We've got a customer who wants a small parcel delivery rover for his site: it carries a parcel across yards and paths, driven from a phone, then raises it to about chair height so nobody has to stoop. We build to order, so it's one machine, one a year at most. Cost matters in a middling way: sensible parts, nothing lavish, and no money sunk in things we'd only use once. The parcel travels in his own lidded storage box, 397 x 233 mm over the lid and 154 mm high, and it mustn't shift or open on the way.

It carries 10 kg, and he'll proof-load the lift with 23 kg before he accepts it. The load floor should be no more than 250 mm off the ground on the move and reach at least 450 mm when raised, in under 40 seconds. It must stay up if the power goes. On the ground I want half a metre a second, 10 degree ramps with the full load, turning on the spot, and crossing loose beams and sills 40 mm high. Keep it within 650 mm long and 520 mm wide so it gets through his gates, and under 13 kg with the empty box, because one person lifts it into a van.

It works outdoors on damp ground with some spray, not in downpours. Anyone standing next to it must be able to stop it by hand, and it has to stop by itself if the phone drops out. The battery should come out without tools for charging indoors.

# The design

## What the brief means in newtons

I take the rover at 11.4 kg with its empty box, so 21.4 kg loaded. The brakes, bellows and higher stop button may add the 1.6 kg left to the limit of 13 kg, which raises the ramp and turning sums by up to 1.6 / 21.4 = 7.5%.

- **Ramp:** 21.4 × 9.81 × sin 10° = 36 N at the tyres.
- **Turning on the spot:** the tyres scrub sideways, which asks far more than the ramp.
- **Lift:** the parcel plus about 2.5 kg of tray, box and arms. That is 123 N in service and 250 N under proof load.

With one machine a year, every mechanical piece must come from stock, a laser, general machine tools or a powder printer.

## Crossing beams, and getting from 250 to 450 mm

| Choice | Option | At the brief's limits | Result |
|---|---|---|---|
| Running gear | Four fixed wheels | A 40 mm beam lifts a frame corner 40 mm; another wheel hangs free | Rejected |
| | Six wheels on rockers | Keeps all wheels loaded, but needs a differential across the frame, where lift and battery lie | Rejected for a single build |
| | Eight wheels on four bogies | A corner rises only 20 mm; four equal units | Chosen |
| Lift | Single-stage column | A 200 mm stroke needs over 200 mm closed; under a 250 mm floor, less than 50 mm is left above ground | Rejected |
| | Parallel swinging arms | With 413 mm arms the load shifts 97 mm lengthwise | Rejected: a scissor keeps it over the middle |
| | Single scissor | Folds flat, rises straight | Chosen |

## Bogies and wheels

Axles in a bogie are 152 mm apart, so a 40 mm beam tilts it asin(40/152) = 15°. Two pins in each hanger, running in slots in the hub, stop it at 30°. There are no springs. The belly is 92 mm above ground. The legs' ends and the motors hang down to about 34 mm, but stay within 27 mm of an axle, so a beam across the path meets a tyre first. A stone that passes between the wheels can still hit them.

Each wheel has its own 37 mm gearmotor and a 116 mm foam-filled buggy tyre. Steering is by running the two sides at different speeds, so there is no steering gear.

- **Ramp:** 36 N × 0.058 m / 8 = 0.26 N m a wheel.
- **Turning on the spot:** the axles average 154 mm from the middle and the tyres stand 209 mm out. At a grip of 0.8, 0.8 × 210 N × 154/209 / 8 = 15 N, or 0.9 N m a wheel.
- **Available:** 3.4 N m rated. The current limit leaves about 2 N m when both wheels of a bogie pull, an estimate still to be tested.

The motors' tails reach in to 86 mm from the centre plane, so the electrics pan between them is 160 mm wide.

## The scissor's worst moment is at the bottom

The arms are 413 mm between end holes. Parked, the pivots are 50.5 mm apart in height and 410 mm in length, so the nut must push 123 × 410/50.5 = 1,000 N. Under proof load it is 2,030 N. At the top it falls to about 100 N.

- **Screw, Tr10x2:** 1,000 N × 4.5 mm × tan(4° + 9°) = 1.0 N m, and 2.1 N m at proof. The lift gearmotor is rated 2.6 N m. The 4° lead angle is below the 9° friction angle, so the screw holds the load unpowered.
- **Thrust bearing:** raising pushes the screw toward the roller end. A needle thrust bearing with 15.5 kN static capacity sits there on a spherical washer, which keeps it square as the frame gives.
- **End tube B:** 2,030 N × 235 mm / 4 = 119 N m. The frame's 15 x 1.5 tube would see 359 MPa, above its 355 MPa yield. A solid 15 mm bar sees 212 MPa, so this one is solid in the middle.
- **Drive bar:** 1,015 N × 78 mm on a 14 mm shaft gives 294 MPa. That is too much for 6061, so it is 7075, which yields at about 500 MPa, with a 2.5 mm root radius; the notch there raises the stress about 1.5 times, to 440 MPa.

Four rubber-footed legs stop the tray below. A clamp collar on the screw stops the nut above. A microswitch acts just before each hard stop.

## A tray sized by the box and its strap

The strap runs straight up from inside the tray's rims past the lid's edges. The lid is 233 mm wide and the webbing 1.5 mm thick each side, which makes 236 mm between the rims and 240 mm outside. A 25 mm cam-buckle strap, screwed to both rims, holds lid and box down.

The strap's pull alone would leave the box free to slide: the tray's ends are open, and the box's foot, 189 mm wide, stands 23.5 mm clear of each rim. So a folded stop is screwed to the floor at each end, with an ear round each corner, 1 mm from the box. The brief gives only the size over the lid and the height, so his box must be measured 25 mm up before the stops are cut. Braking at 1 g pushes 10.5 × 9.81 = 103 N on one stop. At its upper edge, 25 mm up, that bends the 100 mm wide, 2 mm thick sheet with 103 × 25 / (100 × 2² / 6) = 39 MPa, well under 5052's yield of about 190 MPa.

## Materials and processes

| Pieces | Material | Process, and what it asks |
|---|---|---|
| Rails, end tubes, lugs | S355 steel | Sawn or laser cut, welded, powder coated; sleeves keep screws from crushing the tubes |
| Cross bars, arms, legs, switch holders | 6061-T6 | Sawn from bar; plain sections |
| Roller tracks | 6063-T6 | Sawn from stock channel |
| Hangers, pivot blocks, caps, motor plate, bearing block | 6061-T6 | Milled; bores in few set-ups |
| Bogie hubs | 6061-T6 | Turned, then milled |
| Drive bar, centre rod | 7075-T6 | Turned; the bar's nut block milled |
| Tray, box stops, pan, hatch, bogie plates | 5052-H32 | Laser cut; all but the plates folded |
| Bogie, pivot and crush sleeves, pivot washers | 11SMnPb30 steel | Turned, zinc plated |
| Wheel hubs | Brass C360 | Turned from hexagon bar |
| Rollers, spacers | Acetal | Turned |
| Rims, case, covers, consoles | PA12 | Powder printed; no tooling for shapes needed once |
| Nameplates | ABS | Laser cut |
| Strap anchors | S355 steel | Laser cut, tumbled to spare the webbing, zinc plated |
| Case gasket, battery pad | Foam | Cut from sheet |
| Controller board | FR4 | Etched and soldered; four layers of heavy copper |

Bought: nine gearmotors, tyres, screw and nut, coupling, bearings, bushes, switches, battery and strap.

## Power, leads and stopping

An 11.1 V, 5 Ah pack feeds one board with five motor bridges, one for each bogie and one for the lift. White leads run along the rails under ties and hang in a slack loop to connectors above each bogie, so the bogie can swing. Each side has a stop button about 190 mm above ground, inside the tyres' width; with one on the far side only, someone on the near side would have to reach over the box or walk round. The two are in series, so either opens the coil circuit of both motor relays, and so does half a second without the phone.

## Building it and getting back in

Weld and coat the frame, then add hangers, bars and tracks. The scissor is built on the bench with its screw and lowered on; dowels place its blocks. Lift motor, tray, pan, bogies, leads and wheels follow.

The battery drops out on a hatch held by two knurled screws and unplugs by hand, with the tray up or down. The cover over the board is in two halves that slide out from under the screw. A 3 mm hexagon key in the screw's end works the lift by hand.

## Check against the brief

| Target | Verdict |
|---|---|
| 10 kg carried, 23 kg proof | Frame and drive bar met by calculation; the lift gearbox isn't shown to stand the 2.1 N m at proof; proof load to be tested |
| Floor ≤ 250, ≥ 450 mm | Met: 227.5 and 500 mm |
| Raise in 40 s | Met at nominal speed: 152.5 mm / 5.5 mm/s = 28 s |
| Stays up unpowered | Met: self-locking screw |
| 0.5 m/s | Met at nominal speed: 0.62 m/s |
| 10° ramp, turn on the spot | Ramp torque met: 0.26 N m of the 1 N m or so that the gearboxes may stand for long. Turning takes 0.9, or 0.96 with the rover at its 13 kg limit: too close to call until the maker confirms it. Grip to be tested. Standing on the ramp with the power cut is missed: the wheels must get brakes that spring shut without power and at every stop, and hold the loaded rover there even with one bogie and the one diagonally opposite light; where they fit has to be worked out, as the inner motors' tails end 6 mm from the pan |
| 40 mm beams | Bogie swing met; climbing to be tested |
| 650 x 520 mm | Met: 576 x 461 mm, and 599 mm long with bogies fully swung |
| Under 13 kg | Budget 9.7 kg, piece-by-piece tally about 11.4 kg, which leaves 1.6 kg for the brakes, bellows and higher stop button; to be weighed with them |
| Customer's box, held shut and in place | Met for the box as drawn: the strap holds the lid shut, and the stops leave the box 1 mm of play each way; his own box is to be measured before they are cut |
| Stop by hand | A button on each side cuts the drives, but 190 mm up it makes a standing person stoop beside a moving rover: a higher one must be added; on a ramp it takes the brakes as well |
| Stop on lost phone | To be tested on level ground; on a ramp it takes the brakes as well |
| Driven from a phone | Not shown: the HC-05 module pairs with Android phones, not iPhones, which need a Bluetooth LE module. The customer must be asked which he has; range is to be tested |
| Battery out without tools | Met |
| Damp and spray | To be tested: the board is shrouded, but motors, pack and limit switches are unsealed; whichever lets spray in must be covered |
| Cost | Not costed; to be priced before release |

Weak spots, all still open:

- The wheels hang on the gearboxes' own output bushes, for which no side load is rated. The maker must give one that covers it, or each wheel needs its own bearing.
- These gearboxes may stand only about 1 N m for long. Repeated turning on the spot comes close to that, starting the lift reaches it, and the proof load asks 2.1 N m. The maker must confirm these loads, or stronger gearboxes go in.
- Four bogies on a stiff frame without springs means one can go light on twisted ground. If the drive test shows it stuck there, two bogies need a rocker.
- Keeping hands out of the scissor is missed: lowering backs off at about 100 N at a leg, which can still hurt a finger. A bellows all round between tray and frame must keep them out, yet open for work on the board; how it folds past the legs, the bogies' leads and the screw's end with its key socket has to be worked out.
- Eight free-running motors at 1.1 A each empty the pack in 5 / 8.8 h = 34 minutes at best, and sooner once the brakes draw current to stay open. The brief sets no running time, so the customer must say what he needs.

The model below still lacks the brakes, the bellows and the higher stop button. All three protect people, so the rover isn't released until they are in.

design.py (build123d, millimetres) builds the pieces and their assembly, and ends with product, the parts list, where each made piece names the folder of its shop programs. Its other words: bodies: what moves as one, the first standing still; joins: how the copies of a body hold; joints: a tree, each at 0 in the pose drawn; holds_by: the pair that keeps a setting, or hand, or load; lifted: off the floor for this move; stops: copies that meet at the end of a range; loops: pins that close a linkage; couples: gears, screws, belts and cables; followers: pushed along until they touch; rolls: how it runs on the floor; cables: drawn only; order: each copy with the way it comes from, and how far; show: about six seconds of the product at work; along: threaded on before the wire is fixed; bends: pressed aside as the other moves; carries: the load of its use; yearly: how many are made in a year; spec: the ratings, loads, sizes and flows of such a product; drives: what moves each axis; tools: tool points with their payload; unit: two parts of one bought reducer or screw. Part 1 of 4:

FILE: design.py
"""Eight-wheeled parcel rover: four passive bogies, a gearmotor for each wheel, and a scissor lift on a lead screw.

X runs from end A (fixed scissor pivots) to end B (rollers). Sizes across the rover are given from its centre plane.
"""
import functools
import math

from build123d import *


# ---------------------------------------------------------------- screws and fits
PITCH = {2: 0.4, 3: 0.5, 4: 0.7, 5: 0.8, 6: 1.0, 8: 1.25}
CLEAR = {2: 2.4, 3: 3.4, 4: 4.5, 5: 5.5, 6: 6.6, 8: 8.5}
WASHER = {4: (4.3, 9, 0.8), 5: (5.3, 10, 1), 6: (6.4, 12, 1.6), 8: (8.4, 16, 1.6)}  # ISO 7089: bore, outside, thickness
PIVOT_WASHER = (5.3, 12, 2)
SINK_D = 9.0  # countersink for ISO 10642 M4
LEAD_IN, REAM_STOCK = 0.4, 0.2
SHEET_BREAK = 0.3  # brushed off the cut edges of tray and pan
SLIP, RUN = 0.03, 0.05  # off the shaft, for pilots and for journals
PRESS = 0.02  # interference of bushes and pins
END_PLAY = 0.2
FLANGE = 1  # of every plain bush
DOWEL_D, DOWEL_L, DOWEL_IN, DOWEL_HOLE = 4, 8, 6, 4.2  # pressed into each block, and a slip fit in the coated frame

# ---------------------------------------------------------------- frame
FRAME_L, FRAME_W, FRAME_TOP = 450, 265, 139
TUBE, TUBE_WALL, TUBE_R = 15, 1.5, 1.5
FRAME_UNDER, FRAME_MID = FRAME_TOP - TUBE, FRAME_TOP - TUBE / 2
RAIL_OUT, RAIL_IN, RAIL_Y = FRAME_W / 2, FRAME_W / 2 - TUBE, (FRAME_W - TUBE) / 2
END_X = (FRAME_L - TUBE) / 2
PLUG_HEAD, PLUG_DEPTH = 4, 11  # the plug's ribs are left off
BAR_W, BAR_T = 15, 10  # flat bar of the cross bars and the scissor arms
BAR_L = 2 * RAIL_IN - 5
BAR_A_X, BAR_B_X = -116, 106
BAR_UNDER = FRAME_TOP - BAR_T
LUG_L, LUG_T = 18, 3  # welded lugs under the cross bars
NAME_W, NAME_H, NAME_T, NAME_R = 128, 107, 3, 6
NAME_SCREW_X, NAME_EDGE, NAME_EAR_R = 54, 6, 9
RAIL_TIE_X = (-105, 117)
CRUSH_SLEEVE, CRUSH_HOLE = (5.3, 8, TUBE - TUBE_WALL), 8.3  # round each screw that passes through a tube

# ---------------------------------------------------------------- gearmotor, 37 mm class
GEAR_D, CAN_D, CAN_L = 36.8, 35, 57.5
WHEEL_GEAR_L, LIFT_GEAR_L = 26.5, 24
SHAFT_OFFSET, MOTOR_PCD, MOTOR_HOLE_ANGLES = 7, 31, (60, 120, 240, 300)
BOSS_D, BOSS_L, BOSS_HOLE = 12, 6, 12.3
SHAFT_D, SHAFT_L, FLAT_ACROSS, FLAT_L = 6, 15.5, 5.5, 12
TAG_SPAN, TAG_L, VENT_SPAN, VENT_D = 22.5, 6, 25, 2.5

# ---------------------------------------------------------------- bogies
WHEEL_D, TYRE_W = 116, 43
BOGIE_X, BOGIE_HALF, BOGIE_DROP = 154, 76, 43
BOGIE_SWING = 30  # each way
AXLE_Z = WHEEL_D / 2
BOGIE_Z = AXLE_Z + BOGIE_DROP
HANGER_W, HANGER_H, HANGER_SCREW_X = 50, 40, 19
HANGER_DOWEL_X = 11
HANGER_DROP = FRAME_UNDER - BOGIE_Z
PLATE_Y, PLATE_T = 176, 4  # inner face of the bogie plate
LEG_W, LEG_ANGLE, PLATE_TOP, PLATE_NOTCH = 40, 32.5, 21, 23
LEG_HOLE_D, LEG_HOLE_AT, LEG_HOLE_SIDE, LEG_TIE_AT = 4, -33, 9, -62  # along a leg from its axle
MARK_HOLE_D, MARK_HOLE_AT = 3.2, (16.5, 13)
CAP_W, CAP_H, CAP_T, CAP_SCREW_R = 24, 41, 6, 15.5
HUB_D, HUB_L = 39, 40
SPIGOT_D, SPIGOT_L = 18, PLATE_T + CAP_T
BOGIE_PIN_D, BOGIE_BUSH_D, BOGIE_BUSH_L, BOGIE_FLANGE_D = 12, 14, 12, 20
BOGIE_PILOT_L = 9.5
BOGIE_COLLAR_T = PLATE_Y - HUB_L - FLANGE - END_PLAY - RAIL_OUT
BOGIE_JOURNAL_L = HUB_L + SPIGOT_L + 2 * (FLANGE + END_PLAY)
STOP_PIN_D, STOP_PIN_L, STOP_R = 6, 24, 14  # two hardened pins right through each hanger
STOP_SLOT_W, STOP_SLOT_DEPTH = 7, 6.5
STOP_SLOT_HALF = BOGIE_SWING - math.degrees((STOP_SLOT_W - STOP_PIN_D) / 2 / STOP_R)

# ---------------------------------------------------------------- wheels
HEX_AF, HEX_L, HEX_AT = 12, 33, 7.5  # 12 mm wheel hexagon, and its place from the plate's inner face
HEX_BORE_L, HEX_THREAD_L, HEX_SET_AT = 15, 13, (4.5, 10.5)
RIM_D, RIM_LIP_D, RIM_W, RIM_WALL, RIM_LIP = 79, 83, 42, 2, 2
RIM_SEAT, RIM_WEB, RIM_SOCKET = 28, 4, 9  # floor of the hexagon socket from the inner edge
RIM_BOSS_R, RIM_CUP_R, RIM_STAR_R, WINDOW_R = 12, 9.5, 17, 36
SPOKES, SPOKE_W, SPOKE_T, SPOKE_FACE = 5, 15, 6, 40
TREAD_ROWS, TREAD_PINS, PIN_W, PIN_H, TREAD_PITCH, TREAD_CROWN = 8, 72, 2.5, 2.2, 5, 2.5
TYRE_WALL = 2.5
WHEEL_TURNS = (6, 7, 31, 0, 20, 50, 30, 10)

# ---------------------------------------------------------------- scissor
ARM_L, PIVOT_RISE, PIVOT_GAP = 413, 18, 144
ARM_ANGLE = math.asin(PIVOT_GAP / ARM_L)
PIVOT_X, LOW_Z = -END_X, FRAME_TOP + PIVOT_RISE
HIGH_Z, CROSS_Z = LOW_Z + PIVOT_GAP, LOW_Z + PIVOT_GAP / 2
ROLLER_X = PIVOT_X + ARM_L * math.cos(ARM_ANGLE)
CROSS_X = (PIVOT_X + ROLLER_X) / 2
OUTER_Y, INNER_Y = 108.5, 93
PIN_D, PIN_BUSH_D, PIN_FLANGE_D, ARM_BUSH_L = 8, 10, 15, 5.5  # crossing and roller ends
EYE_D, EYE_BUSH_D, EYE_FLANGE_D, EYE_BUSH_L = 6, 8, 12, 4  # fixed ends
BUSHED_W = BAR_T + 2 * FLANGE
BLOCK_L, BLOCK_H, BLOCK_ARM, BLOCK_FLOOR = 40, 25.5, RAIL_OUT - OUTER_Y, 9.5
BLOCK_SLOT = BUSHED_W + 2 * END_PLAY
BLOCK_SCREWS = (TUBE / 2, 34.5)  # from the outer face
EYE_PIN_L, EYE_PIN_AT, EYE_PIN_BORE = 30, 7, 4.2  # the pin lies in both cheeks, and is pushed out through that bore
PIN_SCREW_D, PIN_SCREW_L, PIN_SCREW_THREAD, PIN_SCREW_SINK = 8, 6, 9, 1  # the sunk socket screw that keeps it in
EYE_PIN_SEAT = EYE_PIN_AT + EYE_PIN_L + END_PLAY
UPPER_BLOCK_Y = INNER_Y + BLOCK_ARM
SLEEVE_PILOT, SLEEVE_COLLAR_D, SLEEVE_BORE = 6.5, 13, 5.3
SLEEVE_COLLAR = OUTER_Y - INNER_Y - BAR_T - FLANGE - END_PLAY
ROD_D, ROD_HALF = 10, INNER_Y - BAR_T / 2
ROD_SPIGOT, ROD_THREAD = 3, 18
TRACK_W, TRACK_H, TRACK_WALL = 15, 10, 2
TRACK_START, UPPER_TRACK_START = BAR_A_X - BAR_W / 2, -108
UPPER_TRACK_SCREWS = (-100, 10)
ROLLER_D, ROLLER_W, ROLLER_BORE = 2 * (PIVOT_RISE - TRACK_WALL), 10, 8.1
SPACER_L = OUTER_Y - INNER_Y - BUSHED_W - 2 * END_PLAY

# ---------------------------------------------------------------- tray
TRAY_L, TRAY_W, TRAY_H, TRAY_T, CORNER_R = 450, 240, 28, 2, 3
TRAY_UNDER = HIGH_Z + PIVOT_RISE
TRAY_FLOOR = TRAY_UNDER + TRAY_T
REST_W, REST_L, REST_A_Y, REST_THREAD = 15, 85, 68, 16
TENON_W, TENON_L = TRACK_W - 2 * TRACK_WALL - 0.3, TRACK_H - TRACK_WALL + 0.5
REST_B_OFFSET = (TENON_W - REST_W) / 2  # the leg stands inward of its tenon, clear of the lower track
BUFFER_D, BUFFER_L, BUFFER_SEAT_D, BUFFER_SEAT = 8, 12, 10, 9  # rubber in each leg's foot, with room to bulge
STRAP_SCREW_Z = 11.5
SEAT_HEIGHT = 500  # tray floor at the top of the lift


def roller_x(gap):
    """Where the rollers stand when the fixed pivots are that far apart."""
    return PIVOT_X + math.sqrt(ARM_L ** 2 - gap ** 2)


REST_GAP, TOP_GAP = REST_L - 2 * PIVOT_RISE, PIVOT_GAP + SEAT_HEIGHT - TRAY_FLOOR
PARK_GAP = REST_GAP + (BUFFER_L - BUFFER_SEAT) / 2  # the lift switches off with the buffers half squeezed
REST_X, PARK_X, TOP_X = roller_x(REST_GAP), roller_x(PARK_GAP), roller_x(TOP_GAP)
OVERRUN = 2.5  # from the top switch to the stop collar

# ---------------------------------------------------------------- lift drive
SCREW_D, SCREW_ROOT_D, SCREW_LEAD, JOURNAL_D = 10, 7.5, 2, 6  # Tr10x2, ISO 2904
MOUNT_T, MOUNT_W, MOUNT_H, MOUNT_SCREW_Y = 8, 40, 45, 14
MOUNT_X = BAR_A_X - MOUNT_T / 2
COUPLING_D, COUPLING_L, COUPLING_HUB = 20, 25, 8  # jaw coupling: the screw floats on it as the frame gives
COUPLING_SET_AT, COUPLING_SET_L = (COUPLING_HUB / 2, COUPLING_L - COUPLING_HUB / 2), 6
COUPLING_X = MOUNT_X + BOSS_L + SHAFT_L - COUPLING_HUB
SCREW_START, SCREW_END = COUPLING_X + COUPLING_L - COUPLING_HUB, FRAME_L / 2 + 10
SCREW_THREAD_START = SCREW_START + FLAT_L + 1
NUT_BLOCK_L, NUT_BLOCK_W, NUT_BLOCK_H, DRIVE_BAR_D = 20, 30, 22, 14
NUT_D, NUT_FLANGE_T, NUT_SCREW_Y = 14, 2.5, 11
DRIVE_SHOULDER, DRIVE_END = INNER_Y - BUSHED_W / 2 - END_PLAY, OUTER_Y + BUSHED_W / 2 + END_PLAY
DRIVE_THREAD = 14
DRIVE_ROOT_R = 2.5  # where each shaft runs into the nut block
END_BLOCK_W, END_BLOCK_H, END_BLOCK_SCREW_Y = 32, 33, 11.5
END_DOWEL_Y, END_DOWEL_L = 4.5, 10  # they take the screw's thrust into the frame
THRUST_D, THRUST_T, THRUST_RACE = 19, 7.5, 2.75  # AXK0619 between two LS0619
THRUST_SEAT, THRUST_SEAT_DEPTH = 19.6, 9
ROCKER, ROCKER_R, CONE_ANGLE = (8.4, 17, 3.2), 12, 120  # DIN 6319 C: in the block's cone it keeps the thrust bearing square to the screw
ROCKER_CENTRE = THRUST_T + ROCKER[2] - math.sqrt(ROCKER_R ** 2 - (ROCKER[0] / 2) ** 2)
CONE_TIP = ROCKER_CENTRE + ROCKER_R / math.sin(math.radians(CONE_ANGLE / 2))
SCREW_WASHER_X = FRAME_L / 2 + FLANGE + END_PLAY / 2  # a washer and two jammed nuts take the screw's pull onto the bush's flange
THIN_NUT_T, CRANK_KEY, CRANK_DEPTH = 3, 3, 4  # a hexagon key in the screw's end works the lift by hand
COLLAR_D, COLLAR_L = 24, 9
COLLAR_X = TOP_X - OVERRUN - NUT_BLOCK_L / 2 - COLLAR_L
SWITCH_L, SWITCH_T, SWITCH_PITCH, SWITCH_FOOT, SWITCH_TOP = 19.8, 6.4, 9.5, 2.9, 7.3  # SS-5GL13 at both ends of the travel
SWITCH_TAG_X, SWITCH_TAG_L = 8, 3.5
SWITCH_CREST, SWITCH_FREE, SWITCH_TRIP = 7, 14, 10.7  # its lever's crest, from the middle of its holes
SWITCH_HINGE, SWITCH_PIN_D, LEVER_W, LEVER_T, LEVER_SWING = (-7.5, 7.9), 0.8, 3.6, 0.3, 18
SWITCH_CAM, SWITCH_LEAD = 9.4, 3.8  # at the top: the arm's end above those holes, and its centre before the crest when it trips
TOP_SWITCH_X, TOP_SWITCH_Z = round(TOP_X - SWITCH_LEAD + SWITCH_CREST, 1), LOW_Z - BAR_W / 2 - SWITCH_CAM
LOW_SWITCH_X = -70  # at the bottom: under the inner arm, where that sinks 0.6 as far as the tray
PARK_ANGLE = math.asin(PARK_GAP / ARM_L)
LOW_SWITCH_Z = round(LOW_Z + (PARK_X - LOW_SWITCH_X - SWITCH_CREST) * math.tan(PARK_ANGLE) - BAR_W / 2 / math.cos(PARK_ANGLE) - SWITCH_TRIP, 1)
SWITCH_ENDS = [(LOW_SWITCH_X, LOW_SWITCH_Z, 1), (TOP_SWITCH_X, TOP_SWITCH_Z, -1)]
CARRIER_X, CARRIER_H, CARRIER_T, CARRIER_LOW = (-36, 11), 12, 4, -4.4
CARRIER_SLOT_AT, CARRIER_PITCH, CARRIER_SET = (-24, 4.4), 8, 4  # the top switch is set that far either way
CARRIER_HOLE_Z = TOP_SWITCH_Z + CARRIER_SLOT_AT[1] - FRAME_TOP
POST_W, POST_EDGE, POST_SET = 20, 4, 2  # the bottom switch is set that far up or down
POST_SLOT_Y = FRAME_TOP + CARRIER_HOLE_Z - LOW_SWITCH_Z
CARRIER_Y = OUTER_Y - (TRACK_W + CARRIER_T) / 2
SWITCH_Y = CARRIER_Y - (CARRIER_T + SWITCH_T) / 2

# ---------------------------------------------------------------- pan and electrics
PAN_X0, PAN_X1, PAN_W, PAN_Z, PAN_FLANGE, PAN_T = BAR_A_X + 8, BAR_B_X - 8, 160, 95, 15, 1.5
PAN_H, PAN_SIDE_H, PAN_FLOOR = BAR_UNDER - PAN_Z, 32, PAN_Z + PAN_T
PAN_SCREW_Y, PAN_RELIEF, DRAIN_D = 55, 0.5, 5
PAN_NOTCH_W, PAN_NOTCH_H = 44, 6  # in the flange at end A, under the motor plate's screws
DRAINS = ((28, -45), (28, 45))
VOLTS, BATTERY_X, BATTERY_W, BATTERY_L, BATTERY_H, PAD_T = 11.1, 64, 43, 135, 30, 3
BATTERY_TOP = PAN_Z + PAD_T + BATTERY_H
PACK_PLUG_AT, PACK_PLUG_L, PACK_PLUG_W, PACK_PLUG_H, PACK_PLUG_IN = (11, 26), 20, 21, 10, 10  # XT90, on top of the pack
PACK_SOCKET_L = 16
BAND_W, BAND_T, BAND_Y, BAND_SLOT, BAND_R = 20, 1.5, -15, 3, 10
WINDOW_W, WINDOW_L = 50, 140  # the pack drops through the pan's floor on its hatch, with the tray up or down
HATCH_X0, HATCH_W, HATCH_H, HATCH_SCREW_Y, HATCH_SCREW_Z = 33, 148, 25, 35, 16  # heights from the pan's underside
CLINCH_NUT, CLINCH_HOLE, CLINCH_SHANK = (4, 7.9, 2), 5.4, 0.9  # M4 in the pan's end wall
PACK_WIRE, FEED_WIRE, SIGNAL_WIRE, MOTOR_WIRE = 4.5, 2.5, 1.4, 1.8
TWIN_PITCH = SIGNAL_WIRE + 0.1  # each switch has a twin lead
CASE_X, CASE_L, CASE_W, CASE_H, CASE_WALL, CASE_R = -41, 126, 150, 41.5, 2, 6  # round the board, on the pan's floor
CASE_BOSS_D, CASE_BOSS_IN, INSERT = 9, 10, (3, 4, 6)
CASE_BOSSES = [(i * (CASE_L / 2 - CASE_BOSS_IN), j * (CASE_W / 2 - CASE_BOSS_IN)) for i in (-1, 1) for j in (-1, 1)]
GASKET_W, GASKET_T, GASKET_GAP = 5, 3, 2
COVER_T, COVER_SKIRT, COVER_WALL, COVER_PLAY = 2, 9, 1.6, 0.4
COVER_LAP = 8  # its halves slide out from under the lead screw, for the fuses and the USB socket; one laps the other
WAY_Z, WAY_PLAY = PAN_FLOOR + CASE_H - 4, 0.3  # the leads leave between the case's rim and its cover's skirt
STANDOFF_D = 4.2  # clinched M3 standoffs
BOARD_W, BOARD_L, BOARD_T, BOARD_CORNER, BOARD_POST = 118, 140, 1.6, 19, 6
BOARD_Z = PAN_Z + BOARD_POST
BOARD_HOLES = [(x, s * y) for x, y in ((-24, 65), (27, 65), (-54, 14.5)) for s in (-1, 1)] + [(24, 0)]
# On the board: each motor bridge (x, side), and the middle of each switch's twin lead at its plug
BRIDGES = {"lift": (-37, 1), "far bogie A": (-11.5, 1), "far bogie B": (14, 1), "near bogie A": (-11.5, -1), "near bogie B": (14, -1)}
BRIDGE_Y, OUTLET_Y, OUTLET_PITCH = 43, 62, 5
BOARD_PLUGS = {"main switch": (34, 55.5), "stop button": (43.5, 55.5), "near stop button": (31, -55.5), "bottom limit": (-34, -61), "top limit": (40, -56)}
PLUG_KINDS = {"main switch": ("XH", 3), "stop button": ("XH", 2), "near stop button": ("XH", 2),
              "bottom limit": ("PH", 2), "top limit": ("PH", 3)}  # JST series and poles, alike only for the stop buttons, which may change places
PLUG_PITCH = {"XH": 2.5, "PH": 2}
INLET_XS, INLET_HOLE, INLET_WAY_Y, RADIO_AT = (47, 35), 3.75, 3.5, (-49, -22)  # the pack's plus and minus
HEAT_PAD_W, HEAT_PAD_T = 20, 5  # from under each bridge to the pan

# ---------------------------------------------------------------- console
# One stands on each nameplate, above the tyres: (distance out, width, bottom, top) from the rail's middle
CONSOLE_ROWS = ((0, 122, -7.5, 83), (12, 122, -7.5, 83), (40, 90, 37, 83))
CONSOLE_WALL, CONSOLE_FRONT, CONSOLE_R, CONSOLE_FOOT = 2, 3, 6, 4
CONSOLE_BOSS_D, CONSOLE_SINK_D, CONSOLE_WAY = 15, 11, (20, 8)
MAIN_SWITCH_X, MAIN_SWITCH_D, STOP_X, STOP_D, PANEL_Y = 26, 12, -12, 16, 60

# ---------------------------------------------------------------- parcel box and strap
BOX_X, BOX_H, BOX_WALL, BOX_FOOT = -9, 152, 1.5, 3
BOX_TIERS = (((BOX_FOOT, 339, 189), (46, 346, 194)), ((46, 349, 197), (97, 356, 202)), ((97, 359, 205), (BOX_H, 366, 210)))  # height, length, width
BOX_R, BOX_RIM_L, BOX_RIM_W, BOX_RIB_Y, BOX_RIB_Z = 14, 382, 220, 86, 118
LID_L, LID_W, LID_H, LID_R, LID_FLARE = 397, 233, 20, 20, 4
LID_TAB_W, LID_TAB_H, LID_DISH = 104, 5, 8
LID_PANEL, LID_FIELD = (280, 150, 4), (150, 120, 3)  # raised in the dish, and sunk in that
LID_TOP = TRAY_FLOOR + BOX_H + BOX_WALL
BOX_STOP_X, BOX_STOP_Y, BOX_STOP_H = 172.3, 96.8, 25  # inner faces from the box's middle, 1 mm clear of it at that height
BOX_STOP_W, BOX_STOP_FOOT, BOX_STOP_EAR, BOX_STOP_RISE = 100, 22, 35, 5  # the ears start above the foot's bend
BOX_STOP_SCREW = (12, 35)  # from the inner face, and from the centre plane
STRAP_W, STRAP_T, STRAP_BEND = 25, 1.5, 4
STRAP_Y = TRAY_W / 2 - TRAY_T  # outer face of the webbing inside the rim
ANCHOR_H, ANCHOR_T, ANCHOR_RUN, ANCHOR_SEAM = 12, 3, 8, 40  # each end is turned round a plate and sewn back
BUCKLE_Y, BUCKLE_L, BUCKLE_BAR_D, BUCKLE_LOOP, BUCKLE_SEAM = -62, 42, 4, 16, 36

LOW = (Align.CENTER, Align.CENTER, Align.MIN)
HIGH = (Align.CENTER, Align.CENTER, Align.MAX)
UP, DOWN, TO_A, TO_B, NEAR = (0, 0, 1), (0, 0, -1), (-1, 0, 0), (1, 0, 0), (0, -1, 0)
SIDES = (-1, 1)


# ================================================================ features
def facing(point, way, across=None):
    """A place whose z axis points that way."""
    return Location(Plane(origin=point, z_dir=way, x_dir=across))


def turned(*profile):
    """A solid of revolution about z through (radius, z) corners."""
    with BuildPart() as part:
        with BuildSketch(Plane.XZ):
            with BuildLine():
                Polyline(*profile, close=True)
            make_face()
        revolve(axis=Axis.Z)
    return part.part


def ring(bore, outside, height):
    with BuildPart() as part:
        Cylinder(outside / 2, height, align=LOW)
        Hole(bore / 2)
    return part.part


def core(d):
    """Tap drill of a metric thread."""
    return round(d - PITCH[d], 2)


def drilled_depth(d, thread):
    """How deep the tap drill goes under a blind thread."""
    return thread + math.ceil(3 * PITCH[d])


def point_of(d):
    """Height of a 118 degree drill point."""
    return d / 2 / math.tan(math.radians(59))


def drilled(d, depth):
    """The room of a blind drilled hole, from the origin down."""
    return turned((0, 0), (d / 2, 0), (d / 2, -depth), (0, -depth - point_of(d)))


def tapped(d, thread, depth=None):
    """The room of a blind tapped hole, from the origin down."""
    r, deep = core(d) / 2, depth or drilled_depth(d, thread)
    return turned((0, 0), (d / 2, 0), (d / 2, -thread), (r, -thread), (r, -deep), (0, -deep - point_of(2 * r)))


def seat(d, depth, through=False):
    """The room of a reamed or bored seat with its lead-in, from the origin down."""
    far = [(d / 2, LEAD_IN - depth), (d / 2 + LEAD_IN, -depth)] if through else [(d / 2, -depth)]
    return turned((0, 0), (d / 2 + LEAD_IN, 0), (d / 2, -LEAD_IN), *far, (0, -depth))


def reamed(d, depth, past):
    """The room of a blind reamed hole, whose drill goes that far past the reamer."""
    r, deep = round(d - REAM_STOCK, 1) / 2, depth + past
    return turned((0, 0), (d / 2 + LEAD_IN, 0), (d / 2, -LEAD_IN), (d / 2, -depth), (r, -depth), (r, -deep), (0, -deep - point_of(2 * r)))


def dowel_seat():
    return reamed(DOWEL_D - PRESS, DOWEL_IN, 1)


def leg_point(side, along, across=0.0, out=0.0):
    """A point of a bogie's leg, from its axle: along the leg, up across it, and out from the plate's inner face."""
    c, s = math.cos(math.radians(LEG_ANGLE)), math.sin(math.radians(LEG_ANGLE))
    return side * (BOGIE_HALF + along * c + across * s), -BOGIE_DROP - along * s + across * c, out


def leg_edge(across, height):
    """How far from the middle a line along a leg reaches that height."""
    x, y, _ = leg_point(1, 0, across)
    return x - (height - y) / math.tan(math.radians(LEG_ANGLE))


def motor_holes():
    """The gearbox screws that are used, from the output shaft."""
    return [(MOTOR_PCD / 2 * math.cos(math.radians(a)), MOTOR_PCD / 2 * math.sin(math.radians(a)) - SHAFT_OFFSET) for a in MOTOR_HOLE_ANGLES]


def motor_on_leg(side):
    """The gearmotor's place on the bogie plate: its body lies beyond the axle."""
    return Pos(leg_point(side, 0)) * Rot(0, 0, side * (90 - LEG_ANGLE))


def plate_motor_holes():
    return [tuple((motor_on_leg(side) * Pos(x, y)).position)[:2] for side in SIDES for x, y in motor_holes()]


def tube_section():
    with BuildSketch() as section:
        RectangleRounded(TUBE, TUBE, TUBE_R)
        Rectangle(TUBE - 2 * TUBE_WALL, TUBE - 2 * TUBE_WALL, mode=Mode.SUBTRACT)
    return section.sketch


def tube_face(x, side):
    return facing(Vector(x, 0, 0) + Vector(side) * TUBE / 2, side)


def tube(length, holes, dowels):
    """Frame tube along x with holes (x, diameter, the side whose wall lets the crush sleeve in) and holes for dowels (x, side)."""
    with BuildPart() as part:
        extrude(Plane.YZ * tube_section(), amount=length / 2, both=True)
        for x, d, side in holes:
            with Locations(tube_face(x, side)):
                CounterBoreHole(d / 2, CRUSH_HOLE / 2, TUBE_WALL)
        with Locations(*[tube_face(x, side) for x, side in dowels]):
            Hole(DOWEL_HOLE / 2, TUBE_WALL)
    return part.part


def channel(start, holes):
    """Roller track along x up to end B, its back on z = 0, with holes (x, diameter) in its floor."""
    with BuildPart() as part:
        with BuildSketch(Plane.YZ.offset(start)):
            Rectangle(TRACK_W, TRACK_H, align=(Align.CENTER, Align.MIN))
            with Locations((0, TRACK_WALL)):
                Rectangle(TRACK_W - 2 * TRACK_WALL, TRACK_H, align=(Align.CENTER, Align.MIN), mode=Mode.SUBTRACT)
        extrude(amount=FRAME_L / 2 - start)
        for x, d in holes:
            with Locations((x, 0, 0)):
                Hole(d / 2)
    return part.part


# ================================================================ frame
RAIL_HOLES = [(i * BOGIE_X + j * HANGER_SCREW_X, CLEAR[5], UP) for i in SIDES for j in SIDES] + [(PIVOT_X, CLEAR[4], DOWN)]
RAIL_HOLES += [(s * NAME_SCREW_X, CLEAR[5], NEAR) for s in SIDES]
RAIL_DOWELS = [(i * BOGIE_X + j * HANGER_DOWEL_X, DOWN) for i in SIDES for j in SIDES]
END_A_HOLES = [(s * (RAIL_OUT - BLOCK_SCREWS[1]), CLEAR[4], DOWN) for s in SIDES]
END_A_DOWELS = [(s * OUTER_Y, UP) for s in SIDES]
END_B_HOLES = [(s * y, CLEAR[d]) for s in SIDES for y, d in ((END_BLOCK_SCREW_Y, 5), (OUTER_Y, 4))]
END_B_BORE, END_B_HOLLOW = 8, 80
LOWER_TRACK_HOLES = [(BAR_A_X, CLEAR[4]), (END_X, CLEAR[4])]
UPPER_TRACK_HOLES = [(x, CLEAR[3]) for x in UPPER_TRACK_SCREWS] + [(END_X, CLEAR[6])]
CARRIER_HOLES = [x + s * CARRIER_PITCH / 2 for x in (LOW_SWITCH_X, TOP_SWITCH_X - CARRIER_SLOT_AT[0]) for s in SIDES]


def make_side_rail():
    return tube(FRAME_L, RAIL_HOLES, RAIL_DOWELS)


def make_end_tube_a():
    return tube(2 * RAIL_IN, END_A_HOLES, END_A_DOWELS)


def make_end_tube_b():
    # It bears the lead screw's whole thrust in its middle, so it is solid there, and drilled out only toward its ends
    with BuildPart() as part:
        Box(2 * RAIL_IN, TUBE, TUBE)
        with Locations(*[facing((s * RAIL_IN, 0, 0), (s, 0, 0)) for s in SIDES]):
            add(drilled(END_B_BORE, END_B_HOLLOW), mode=Mode.SUBTRACT)
        for x, d in END_B_HOLES:
            with Locations((x, 0, 0)):
                Hole(d / 2)
        with Locations(*[(s * END_DOWEL_Y, 0, 0) for s in SIDES]):
            Hole(DOWEL_HOLE / 2)
    return part.part


def make_crush_sleeve():
    return ring(*CRUSH_SLEEVE)


def make_frame_lug():
    with BuildPart() as part:
        with BuildSketch():
            Rectangle(BAR_W, LUG_L)
            Circle(CLEAR[4] / 2, mode=Mode.SUBTRACT)
        extrude(amount=LUG_T)
    return part.part


def make_tube_plug():
    with BuildPart() as part:
        with BuildSketch():
            RectangleRounded(TUBE, TUBE, TUBE_R)
        extrude(amount=PLUG_HEAD)
        fillet(part.edges().group_by(Axis.Z)[-1], 1)
        Box(TUBE - 2 * TUBE_WALL, TUBE - 2 * TUBE_WALL, PLUG_DEPTH, align=HIGH)
    return part.part


def cross_bar(plain, sunk, sunk_from):
    """Cross bar along y, its underside on z = 0, tapped for the pan."""
    with BuildPart() as part:
        Box(BAR_W, BAR_L, BAR_T, align=LOW)
        with Locations(*[(0, s * PAN_SCREW_Y, 0) for s in SIDES]):
            Hole(4 / 2)
        for y in plain:
            with Locations((0, y, 0)):
                Hole(CLEAR[4] / 2)
        with Locations(*[facing((0, y, BAR_T if sunk_from == UP else 0), sunk_from) for y in sunk]):
            CounterSinkHole(CLEAR[4] / 2, SINK_D / 2, counter_sink_angle=90)
    return part.part


def make_motor_bar():
    return cross_bar((-OUTER_Y, OUTER_Y), (-MOUNT_SCREW_Y, MOUNT_SCREW_Y), DOWN)


def make_cross_bar():
    return cross_bar((), (-OUTER_Y, OUTER_Y), UP)


def make_far_track():
    return channel(TRACK_START, LOWER_TRACK_HOLES)


def make_near_track():
    with BuildPart() as part:
        add(channel(TRACK_START, LOWER_TRACK_HOLES))
        with Locations(*[facing((x, TRACK_W / 2, CARRIER_HOLE_Z), (0, 1, 0)) for x in CARRIER_HOLES]):  # M2 for the switch carriers
            Hole(2 / 2, TRACK_WALL)
    return part.part


def nameplate_face():
    with BuildSketch() as face:
        with Locations((0, NAME_H / 2 - NAME_EDGE)):
            RectangleRounded(NAME_W, NAME_H, NAME_R)
        with Locations((-NAME_SCREW_X, 0), (NAME_SCREW_X, 0)):
            Circle(NAME_EAR_R)
            Circle(6 / 2, mode=Mode.SUBTRACT)
    return face.sketch


def make_nameplate():
    with BuildPart() as part:
        extrude(nameplate_face(), amount=NAME_T)
    return part.part


# ================================================================ bogies
HANGER_THREAD, HANGER_SEAT, HUB_THREAD = 12, BOGIE_PILOT_L + 0.5, 12


def make_hanger():
    """The pivot is the z axis, the outer face lies on z = 0 and y points up."""
    with BuildPart() as part:
        with Locations((0, HANGER_DROP - HANGER_H / 2)):
            Box(HANGER_W, HANGER_H, TUBE, align=HIGH)
        Hole(CLEAR[8] / 2)
        add(seat(BOGIE_PIN_D, HANGER_SEAT), mode=Mode.SUBTRACT)
        with Locations((-STOP_R, 0), (STOP_R, 0)):
            add(seat(STOP_PIN_D - PRESS, TUBE), mode=Mode.SUBTRACT)
        with Locations(*[facing((s * HANGER_SCREW_X, HANGER_DROP, -TUBE / 2), (0, 1, 0)) for s in SIDES]):
            add(tapped(5, HANGER_THREAD), mode=Mode.SUBTRACT)
        with Locations(*[facing((s * HANGER_DOWEL_X, HANGER_DROP, -TUBE / 2), (0, 1, 0)) for s in SIDES]):
            add(dowel_seat(), mode=Mode.SUBTRACT)
    return part.part


def sleeve_profile(d, pilot, collar_d, collar, journal):
    """Outside of a pivot sleeve from the pilot's end to the journal's; the collar's seat lies on z = 0."""
    p, j, end, c = (d - SLIP) / 2, (d - RUN) / 2, collar + journal, LEAD_IN
    return [(p - c, -pilot), (p, c - pilot), (p, 0), (collar_d / 2, 0), (collar_d / 2, collar), (j, collar), (j, end - c), (j - c, end)]


def sleeve(profile, bore):
    with BuildPart() as part:
        add(turned((0, profile[0][1]), *profile, (0, profile[-1][1])))
        Hole(bore / 2)
    return part.part


BOGIE_SLEEVE = sleeve_profile(BOGIE_PIN_D, BOGIE_PILOT_L, BOGIE_FLANGE_D, BOGIE_COLLAR_T, BOGIE_JOURNAL_L)
BOGIE_SLEEVE_BORE = 8.3


def make_bogie_sleeve():
    return sleeve(BOGIE_SLEEVE, BOGIE_SLEEVE_BORE)


HUB_PROFILE = [(HUB_D / 2 - 0.5, -HUB_L), (HUB_D / 2, 0.5 - HUB_L), (HUB_D / 2, 0), (SPIGOT_D / 2 - RUN, 0),
               (SPIGOT_D / 2 - RUN, SPIGOT_L - LEAD_IN), (SPIGOT_D / 2 - RUN - LEAD_IN, SPIGOT_L)]


HUB_BORE_D, HUB_BORE_DEPTH, HUB_BORE_R = 7, 28, 14.2  # they lighten it, under the plate
HUB_BORES = [(HUB_BORE_R * math.cos(math.radians(a)), HUB_BORE_R * math.sin(math.radians(a))) for middle in (0, 180) for a in (middle - 45, middle, middle + 45)]


def make_bogie_hub():
    """The face that the plate seats on lies on z = 0."""
    with BuildPart() as part:
        add(turned((0, -HUB_L), *HUB_PROFILE, (0, SPIGOT_L)))
        with Locations((0, 0, SPIGOT_L)):
            add(seat(BOGIE_BUSH_D, HUB_L + SPIGOT_L, through=True), mode=Mode.SUBTRACT)
        with Locations((0, CAP_SCREW_R), (0, -CAP_SCREW_R)):
            add(tapped(4, HUB_THREAD), mode=Mode.SUBTRACT)
        with Locations(*HUB_BORES):
            add(drilled(HUB_BORE_D, HUB_BORE_DEPTH), mode=Mode.SUBTRACT)
        with BuildSketch(Plane.XY.offset(-HUB_L)):  # a slot for each stop pin
            for middle in (0, 180):
                with BuildLine(mode=Mode.PRIVATE) as way:
                    CenterArc((0, 0), STOP_R, middle - STOP_SLOT_HALF, 2 * STOP_SLOT_HALF)
                SlotArc(way.line.edge(), STOP_SLOT_W)
        extrude(amount=STOP_SLOT_DEPTH, dir=UP, mode=Mode.SUBTRACT)
    return part.part


def bogie_plate_face():
    half = LEG_W / 2
    with BuildSketch() as face:
        with BuildLine():
            Polyline((0, PLATE_TOP), (leg_edge(half, PLATE_TOP), PLATE_TOP), leg_point(1, SHAFT_OFFSET, half))
            ThreePointArc(leg_point(1, SHAFT_OFFSET, half), leg_point(1, SHAFT_OFFSET + half), leg_point(1, SHAFT_OFFSET, -half))
            Polyline(leg_point(1, SHAFT_OFFSET, -half), (leg_edge(-half, -PLATE_NOTCH), -PLATE_NOTCH), (0, -PLATE_NOTCH))
            mirror(about=Plane.YZ)
        make_face()
        Circle(SPIGOT_D / 2 + 0.1, mode=Mode.SUBTRACT)
        with Locations((0, CAP_SCREW_R), (0, -CAP_SCREW_R)):
            Circle(CLEAR[4] / 2, mode=Mode.SUBTRACT)
        with Locations(*[leg_point(side, 0) for side in SIDES]):
            Circle(BOSS_HOLE / 2, mode=Mode.SUBTRACT)
        with Locations(*[leg_point(side, LEG_HOLE_AT, s * LEG_HOLE_SIDE) for side in SIDES for s in SIDES]):
            Circle(LEG_HOLE_D / 2, mode=Mode.SUBTRACT)
    return face.sketch


def make_bogie_plate():
    with BuildPart() as part:
        extrude(bogie_plate_face(), amount=PLATE_T, dir=UP)
        with Locations(*plate_motor_holes()):
            Hole(CLEAR[3] / 2)
        with Locations(MARK_HOLE_AT):
            Hole(MARK_HOLE_D / 2)
    return part.part


CAP_BORE = SPIGOT_D + 0.2


def make_bogie_cap():
    with BuildPart() as part:
        Box(CAP_W, CAP_H, CAP_T, align=LOW)
        Hole(CAP_BORE / 2)
        with Locations((0, CAP_SCREW_R), (0, -CAP_SCREW_R)):
            Hole(CLEAR[4] / 2)
    return part.part


def gearbox(length):
    """The output shaft is the z axis and the mounting face lies on z = 0."""
    with BuildPart() as part:
        with Locations((0, -SHAFT_OFFSET)):
            add(turned((0, 0), (GEAR_D / 2 - 0.5, 0), (GEAR_D / 2, -0.5), (GEAR_D / 2, 6 - length), (GEAR_D / 2 - 0.4, 5.6 - length),
                       (GEAR_D / 2, 5.2 - length), (GEAR_D / 2, 0.5 - length), (GEAR_D / 2 - 0.5, -length), (0, -length)))
        Cylinder(BOSS_D / 2, BOSS_L, align=LOW)
        with Locations((0, 0, -12)):
            Cylinder(SHAFT_D / 2, 12 + BOSS_L, align=LOW, mode=Mode.SUBTRACT)
            Cylinder(5, 4, align=HIGH, mode=Mode.SUBTRACT)
        with Locations((0, -SHAFT_OFFSET)):
            with PolarLocations(MOTOR_PCD / 2, 6):
                Hole(3 / 2, 6)
    return part.part


def make_wheel_gearbox():
    return gearbox(WHEEL_GEAR_L)


def make_lift_gearbox():
    return gearbox(LIFT_GEAR_L)


def motor_can():
    """Brushed motor: its front lies on z = 0. The end shield behind has a seam, the rear bush, two vent holes and two solder tags."""
    r = CAN_D / 2
    with BuildPart() as part:
        add(turned((0, 0), (r - 1.5, 0), (r, -1.5), (r, 3 - CAN_L), (r - 0.5, 2.6 - CAN_L), (r, 2.2 - CAN_L), (r, 0.5 - CAN_L), (r - 0.5, -CAN_L), (5, -CAN_L),
                   (4.5, -CAN_L - 2.5), (2.6, -CAN_L - 2.5), (2.6, -CAN_L - 1), (1.5, -CAN_L - 1), (1.5, -CAN_L - 2.5), (0, -CAN_L - 2.5)))
        with Locations(*[facing((s * VENT_SPAN / 2, 0, -CAN_L), DOWN) for s in SIDES]):
            Hole(VENT_D / 2, 2)
        with Locations(*[(0, s * TAG_SPAN / 2, -CAN_L) for s in SIDES]):
            Box(0.5, 2.9, TAG_L, align=HIGH)
    return part.part


def make_wheel_motor():
    return motor_can()


def make_lift_motor():
    return motor_can()


def output_shaft():
    r, tip = (SHAFT_D - 0.03) / 2, BOSS_L + SHAFT_L
    with BuildPart() as part:
        add(turned((0, -15.9), (4.9, -15.9), (4.9, -12.1), (r, -12.1), (r, tip - LEAD_IN), (r - LEAD_IN, tip), (0, tip)))
        with Locations((0, FLAT_ACROSS - SHAFT_D / 2, tip - FLAT_L)):
            Box(SHAFT_D, 1, FLAT_L, align=(Align.CENTER, Align.MIN, Align.MIN), mode=Mode.SUBTRACT)
    return part.part


def make_wheel_motor_shaft():
    return output_shaft()


def make_lift_motor_shaft():
    return output_shaft()


def cable_tie(wide, high, band):
    """A closed tie about x round a room of wide (z) by high (y), with its head on the -z side."""
    with BuildPart() as part:
        with BuildSketch(Plane.YZ):
            RectangleRounded(high + 2, wide + 2, 1)
            with Locations((high / 4, -wide / 2 - 2)):
                Rectangle(4, 3)
            Rectangle(high, wide, mode=Mode.SUBTRACT)
        extrude(amount=band / 2, both=True)
    return part.part


FEED_BELLY = 26  # outward slack of the leads to a bogie, for its whole swing


def make_leg_tie():
    return cable_tie(PLATE_T, LEG_W + MOTOR_WIRE + 0.4, 2.5)


MOTOR_TIE_AT, WIRE_ANGLE, WIRE_R = 35, 55, CAN_D / 2 + 2  # the leads leave the top of the motor before they pass under the rail


def round_motor(grow):
    """The outline round a motor's can and the two leads on its +y side."""
    big, small = CAN_D / 2 + grow, 2.8 + grow
    lean = (big - small) / WIRE_R
    with BuildSketch() as outline:
        Circle(big)
        with Locations((0, WIRE_R)):
            Circle(small)
        x = math.sqrt(1 - lean ** 2)
        Polygon((big * x, big * lean), (small * x, WIRE_R + small * lean), (-small * x, WIRE_R + small * lean), (-big * x, big * lean), align=None)
    return outline.sketch


def make_motor_tie():
    with BuildPart() as part:
        with BuildSketch():
            add(round_motor(1))
            with Locations((0, -CAN_D / 2 - 2)):
                Rectangle(4, 3)
            add(round_motor(0), mode=Mode.SUBTRACT)
        extrude(amount=2.5 / 2, both=True)
    return part.part


def make_rail_tie():
    return cable_tie(TUBE + FEED_WIRE + 0.4, TUBE, 3.6)


PLUG_L, SOCKET_L, SLEEVED_L = 11, 24, 42  # insulated bullet connectors


def make_bullet_plug():
    return turned((0, 0), (2, 0), (2.6, 3), (2.8, PLUG_L), (2, PLUG_L), (2, PLUG_L + 7), (1.2, PLUG_L + 8), (0, PLUG_L + 8))


def make_bullet_socket():
    return turned((0, 9), (2, 9), (2, 0), (3.6, 0), (3.6, 12), (2.8, 14), (3.1, SOCKET_L), (0, SOCKET_L))


def make_sleeved_connector():
    return turned((0, 0), (2.2, 0), (2.8, 9), (3.4, 10), (3.4, 22), (2.6, 30), (2, SLEEVED_L), (0, SLEEVED_L))


# ================================================================ wheels
HEX_LEAD = 1.3  # the corners are turned off at both ends


def make_wheel_hub():
    """The motor's end lies on z = 0; the set screws come from +y."""
    r = HEX_AF / 2 - 0.3
    with BuildPart() as part:
        with BuildSketch():
            RegularPolygon(HEX_AF / 2, 6, major_radius=False)
        extrude(amount=HEX_L)
        add(turned((0, 0), (r, 0), (r + HEX_LEAD, HEX_LEAD), (r + HEX_LEAD, HEX_L - HEX_LEAD), (r, HEX_L), (0, HEX_L)), mode=Mode.INTERSECT)
        Hole(core(6) / 2)
        with Locations(facing((0, 0, 0), DOWN)):
            add(reamed(SHAFT_D, HEX_BORE_L, 0.6), mode=Mode.SUBTRACT)
        with Locations((0, 0, HEX_L)):
            Hole(6 / 2, HEX_THREAD_L)
        with Locations(*[facing((0, HEX_AF / 2, z), (0, 1, 0)) for z in HEX_SET_AT]):
            Hole(4 / 2, HEX_AF / 2)
    return part.part


def make_rim():
    """The inner edge lies on z = 0; one spoke points to -y."""
    r, cup, back = RIM_D / 2, RIM_SEAT + RIM_WEB, SPOKE_FACE - SPOKE_T
    with BuildPart() as part:
        add(turned((r - RIM_WALL, 0), (r - 1, 0), (r, 1), (r, RIM_W - RIM_LIP), (RIM_LIP_D / 2, RIM_W - RIM_LIP), (RIM_LIP_D / 2, RIM_W),
                   (r - 0.5, RIM_W), (WINDOW_R + 1, SPOKE_FACE), (RIM_STAR_R, SPOKE_FACE), (RIM_CUP_R + 2.5, SPOKE_FACE - 4),
                   (RIM_CUP_R, SPOKE_FACE - 4), (RIM_CUP_R, cup), (CLEAR[6] / 2, cup), (CLEAR[6] / 2, RIM_SEAT - RIM_SOCKET),
                   (RIM_BOSS_R - 2, RIM_SEAT - RIM_SOCKET), (RIM_BOSS_R, back - 5), (RIM_STAR_R + 2, back), (r - RIM_WALL, back)))
        with BuildSketch(Plane.XY.offset(RIM_SEAT)) as windows:
            Circle(WINDOW_R)
            Circle(RIM_STAR_R - 1.5, mode=Mode.SUBTRACT)
            with PolarLocations(r / 2, SPOKES, start_angle=-90):
                Rectangle(r, SPOKE_W, mode=Mode.SUBTRACT)
            fillet(windows.vertices(), 1.5)
        extrude(amount=RIM_W, mode=Mode.SUBTRACT)
        with BuildSketch(Plane.XY.offset(SPOKE_FACE - 1.2)):
            with PolarLocations((RIM_STAR_R + WINDOW_R) / 2, SPOKES, start_angle=-90):
                SlotOverall(WINDOW_R - RIM_STAR_R - 1, 3)
        extrude(amount=2, mode=Mode.SUBTRACT)
        with BuildSketch(Plane.XY.offset(SPOKE_FACE - 5)):
            with PolarLocations(RIM_STAR_R - 2, SPOKES, start_angle=-90):
                Circle(1.75)
        extrude(amount=6, mode=Mode.SUBTRACT)
        with BuildSketch(Plane.XY.offset(RIM_SEAT)):  # 12 mm wheel hexagon
            RegularPolygon(HEX_AF / 2 + 0.15, 6, major_radius=False)
        extrude(amount=-RIM_SOCKET, mode=Mode.SUBTRACT)
    return part.part


BEAD_HALF = (RIM_W - RIM_LIP) / 2 - 0.5

def tread_radius(z):
    """Radius of the carcass at z from the tyre's middle."""
    return WHEEL_D / 2 - PIN_H - TREAD_CROWN * (z / BEAD_HALF) ** 2


def tyre_room():
    """The room that the foam fills."""
    half, crown = BEAD_HALF - TYRE_WALL, tread_radius(BEAD_HALF) - TYRE_WALL
    return turned((RIM_D / 2, -half), (crown, -half), (crown + TREAD_CROWN - 0.5, -half / 3), (crown + TREAD_CROWN - 0.5, half / 3), (crown, half), (RIM_D / 2, half))


def make_tyre():
    """Its middle lies on z = 0."""
    lip, shoulder = RIM_LIP_D / 2 + 0.2, tread_radius(BEAD_HALF)
    with BuildPart() as part:
        with BuildSketch(Plane.XZ):
            with BuildLine():
                for s in SIDES:
                    Polyline((RIM_D / 2, 0), (RIM_D / 2, s * BEAD_HALF), (lip, s * BEAD_HALF), (lip, s * (TYRE_W / 2 - 0.7)))
                    ThreePointArc((lip, s * (TYRE_W / 2 - 0.7)), (lip + 4, s * TYRE_W / 2), (shoulder, s * BEAD_HALF))
                ThreePointArc((shoulder, -BEAD_HALF), (tread_radius(0), 0), (shoulder, BEAD_HALF))
            make_face()
        revolve(axis=Axis.Z)
        add(tyre_room(), mode=Mode.SUBTRACT)
        pins = []
        for row in range(TREAD_ROWS):
            z = (row - (TREAD_ROWS - 1) / 2) * TREAD_PITCH
            top = tread_radius(z) + PIN_H + TREAD_CROWN * (TREAD_PITCH / 2 / BEAD_HALF) ** 2
            pins += [Rot(0, 0, (k + row % 2 / 2) * 360 / TREAD_PINS) * Pos(top, 0, z) for k in range(TREAD_PINS)]
        with Locations(*pins):
            Box(PIN_H + 1, PIN_W, PIN_W, align=(Align.MAX, Align.CENTER, Align.CENTER))
    return part.part


def make_tyre_foam():
    return tyre_room()


# ================================================================ scissor
OUTER_HOLES = ((0, EYE_BUSH_D), (ARM_L / 2, PIN_BUSH_D), (ARM_L, PIN_D))
INNER_HOLES = ((0, EYE_BUSH_D), (ARM_L / 2, PIN_D), (ARM_L, PIN_BUSH_D))


def arm(holes):
    """The fixed pivot is the z axis; the arm lies along x about z = 0."""
    with BuildPart() as part:
        with BuildSketch():
            with Locations((ARM_L / 2, 0)):
                SlotCenterToCenter(ARM_L, BAR_W)
        extrude(amount=BAR_T / 2, both=True)
        for x, d in holes:
            with Locations((x, 0, BAR_T / 2)):
                add(seat(d, BAR_T, through=True), mode=Mode.SUBTRACT)
    return part.part


def make_outer_arm():
    return arm(OUTER_HOLES)


def make_inner_arm():
    return arm(INNER_HOLES)


BLOCK_THREAD, PIN_SCREW_DRILL = 8.5, PIN_SCREW_THREAD + 2


def make_pivot_block():
    """It stands on z = 0; x runs inward from its outer face."""
    with BuildPart() as part:
        Box(BLOCK_L, TUBE, BLOCK_H, align=(Align.MIN, Align.CENTER, Align.MIN))
        with Locations((BLOCK_ARM, 0, BLOCK_FLOOR)):
            Box(BLOCK_SLOT, TUBE, BLOCK_H, align=LOW, mode=Mode.SUBTRACT)
        with Locations(facing((0, 0, PIVOT_RISE), TO_A)):
            CounterSinkHole(EYE_PIN_BORE / 2, PIN_SCREW_D / 2 + PIN_SCREW_SINK, counter_sink_angle=90)
            add(reamed(EYE_D, EYE_PIN_SEAT, 1), mode=Mode.SUBTRACT)
            add(tapped(PIN_SCREW_D, PIN_SCREW_THREAD, PIN_SCREW_DRILL), mode=Mode.SUBTRACT)
        with Locations(*[facing((x, 0, 0), DOWN) for x in BLOCK_SCREWS]):
            add(tapped(4, BLOCK_THREAD), mode=Mode.SUBTRACT)
        with Locations(facing((BLOCK_ARM, 0, 0), DOWN)):
            add(dowel_seat(), mode=Mode.SUBTRACT)
    return part.part


PIVOT_SLEEVE = sleeve_profile(PIN_D, SLEEVE_PILOT, SLEEVE_COLLAR_D, SLEEVE_COLLAR, BLOCK_SLOT)


def make_pivot_sleeve():
    return sleeve(PIVOT_SLEEVE, SLEEVE_BORE)


def both_ends(half):
    """A profile that is the same at both ends, from its +z half."""
    return [(r, -z) for r, z in reversed(half)] + list(half)


ROD_END = ROD_HALF + ROD_SPIGOT
ROD_PROFILE = [(ROD_D / 2, ROD_HALF), ((PIN_D - SLIP) / 2, ROD_HALF), ((PIN_D - SLIP) / 2, ROD_END - LEAD_IN), ((PIN_D - SLIP) / 2 - LEAD_IN, ROD_END)]


def make_centre_rod():
    with BuildPart() as part:
        add(turned(*both_ends(ROD_PROFILE + [(0, ROD_END)])))
        with Locations(*[facing((0, 0, s * ROD_END), (0, 0, s)) for s in SIDES]):
            add(tapped(5, ROD_THREAD), mode=Mode.SUBTRACT)
    return part.part


ROLLER_PROFILE = [(ROLLER_D / 2, ROLLER_W / 2 - 0.5), (ROLLER_D / 2 - 0.5, ROLLER_W / 2), (SLEEVE_COLLAR_D / 2, ROLLER_W / 2), (SLEEVE_COLLAR_D / 2, BUSHED_W / 2)]


def make_roller():
    with BuildPart() as part:
        add(turned(*both_ends(ROLLER_PROFILE + [(0, BUSHED_W / 2)])))
        with Locations((0, 0, BUSHED_W / 2)):
            add(seat(ROLLER_BORE, BUSHED_W, through=True), mode=Mode.SUBTRACT)
    return part.part


def make_roller_spacer():
    return ring(ROLLER_BORE, SLEEVE_COLLAR_D, SPACER_L)


def make_pivot_washer():
    return ring(*PIVOT_WASHER)


def flanged_bush(bore, outside, length, flange_d):
    """The flange stands on z = 0 and the shank points to -z."""
    r, end = (outside + 2 * PRESS) / 2, FLANGE - length
    return turned((bore / 2, FLANGE - 0.4), (bore / 2 + 0.4, FLANGE), (flange_d / 2, FLANGE), (flange_d / 2, 0), (r, 0), (r, end + 0.3), (r - 0.3, end), (bore / 2, end))


def make_eye_bush():
    return flanged_bush(EYE_D + SLIP, EYE_BUSH_D, EYE_BUSH_L, EYE_FLANGE_D)


def make_arm_bush():
    return flanged_bush(PIN_D, PIN_BUSH_D, ARM_BUSH_L, PIN_FLANGE_D)


def make_bogie_bush():
    return flanged_bush(BOGIE_PIN_D, BOGIE_BUSH_D, BOGIE_BUSH_L, BOGIE_FLANGE_D)


# ================================================================ lift drive
DRIVE_PROFILE = [(DRIVE_BAR_D / 2, DRIVE_SHOULDER), ((PIN_D - RUN) / 2, DRIVE_SHOULDER), ((PIN_D - RUN) / 2, DRIVE_END - LEAD_IN), ((PIN_D - RUN) / 2 - LEAD_IN, DRIVE_END)]
NUT_THREAD = 7


def make_drive_bar():
    """One piece along z with the nut block in its middle; the lead screw passes along x."""
    with BuildPart() as part:
        add(turned(*both_ends(DRIVE_PROFILE + [(0, DRIVE_END)])))
        Box(NUT_BLOCK_L, NUT_BLOCK_H, NUT_BLOCK_W)
        fillet(part.edges().filter_by(GeomType.CIRCLE).sort_by_distance((0, 0, 0))[:2], DRIVE_ROOT_R)
        with Locations(facing((NUT_BLOCK_L / 2, 0, 0), TO_B)):
            add(seat(NUT_D, NUT_BLOCK_L, through=True), mode=Mode.SUBTRACT)
        with Locations(*[facing((NUT_BLOCK_L / 2, 0, s * NUT_SCREW_Y), TO_B) for s in SIDES]):
            add(tapped(3, NUT_THREAD), mode=Mode.SUBTRACT)
        with Locations(*[facing((0, 0, s * DRIVE_END), (0, 0, s)) for s in SIDES]):
            add(tapped(5, DRIVE_THREAD), mode=Mode.SUBTRACT)
    return part.part


def make_lead_nut():
    """The flange stands on z = 0."""
    with BuildPart() as part:
        with BuildSketch():
            Circle(NUT_BLOCK_W / 2)
            Rectangle(NUT_BLOCK_W, NUT_BLOCK_H - 2, mode=Mode.INTERSECT)
        extrude(amount=NUT_FLANGE_T)
        Cylinder((NUT_D - SLIP) / 2, NUT_BLOCK_L, align=HIGH)
        Hole(SCREW_D / 2 + 0.05)
        with Locations((-NUT_SCREW_Y, 0), (NUT_SCREW_Y, 0)):
            Hole(CLEAR[3] / 2)
    return part.part


def thread_groove():
    """One turn of the lead screw's 30 degree groove, right-handed."""
    crest, root = SCREW_D / 2 + 0.2, SCREW_ROOT_D / 2
    half = [SCREW_LEAD / 4 + (r - (SCREW_D - SCREW_LEAD / 2) / 2) * math.tan(math.radians(15)) for r in (crest, root)]
    with BuildPart() as part:
        with BuildLine() as way:
            Helix(SCREW_LEAD, SCREW_LEAD, SCREW_D / 2)
        with BuildSketch(Plane.XZ):
            Polygon((crest, -half[0]), (crest, half[0]), (root, half[1]), (root, -half[1]), align=None)
        sweep(path=way.line, is_frenet=True)
    return part.part


def make_lead_screw():
    """Along z, which is the rover's x. A journal with a flat at the motor's end, and one with an M6 thread and a key socket at end B."""
    r, end, shoulder = (JOURNAL_D - 0.01) / 2, JOURNAL_D / 2, END_X - TUBE / 2
    with BuildPart() as part:
        add(turned((0, SCREW_START), (r - LEAD_IN, SCREW_START), (r, SCREW_START + LEAD_IN), (r, SCREW_THREAD_START), (SCREW_D / 2, SCREW_THREAD_START),
                   (SCREW_D / 2, shoulder), (r, shoulder), (r, SCREW_WASHER_X), (end, SCREW_WASHER_X), (end, SCREW_END - LEAD_IN),
                   (end - LEAD_IN, SCREW_END), (0, SCREW_END)))
        add(key_socket(CRANK_KEY, SCREW_END, CRANK_DEPTH), mode=Mode.SUBTRACT)
        with Locations((0, FLAT_ACROSS - JOURNAL_D / 2, SCREW_START)):
            Box(JOURNAL_D, 1, FLAT_L, align=(Align.CENTER, Align.MIN, Align.MIN), mode=Mode.SUBTRACT)
        turns = math.ceil((shoulder - SCREW_THREAD_START) / SCREW_LEAD) + 2
        with Locations(*[(0, 0, SCREW_THREAD_START + (k - 1) * SCREW_LEAD) for k in range(turns)]):
            add(thread_groove(), mode=Mode.SUBTRACT)
    return part.part
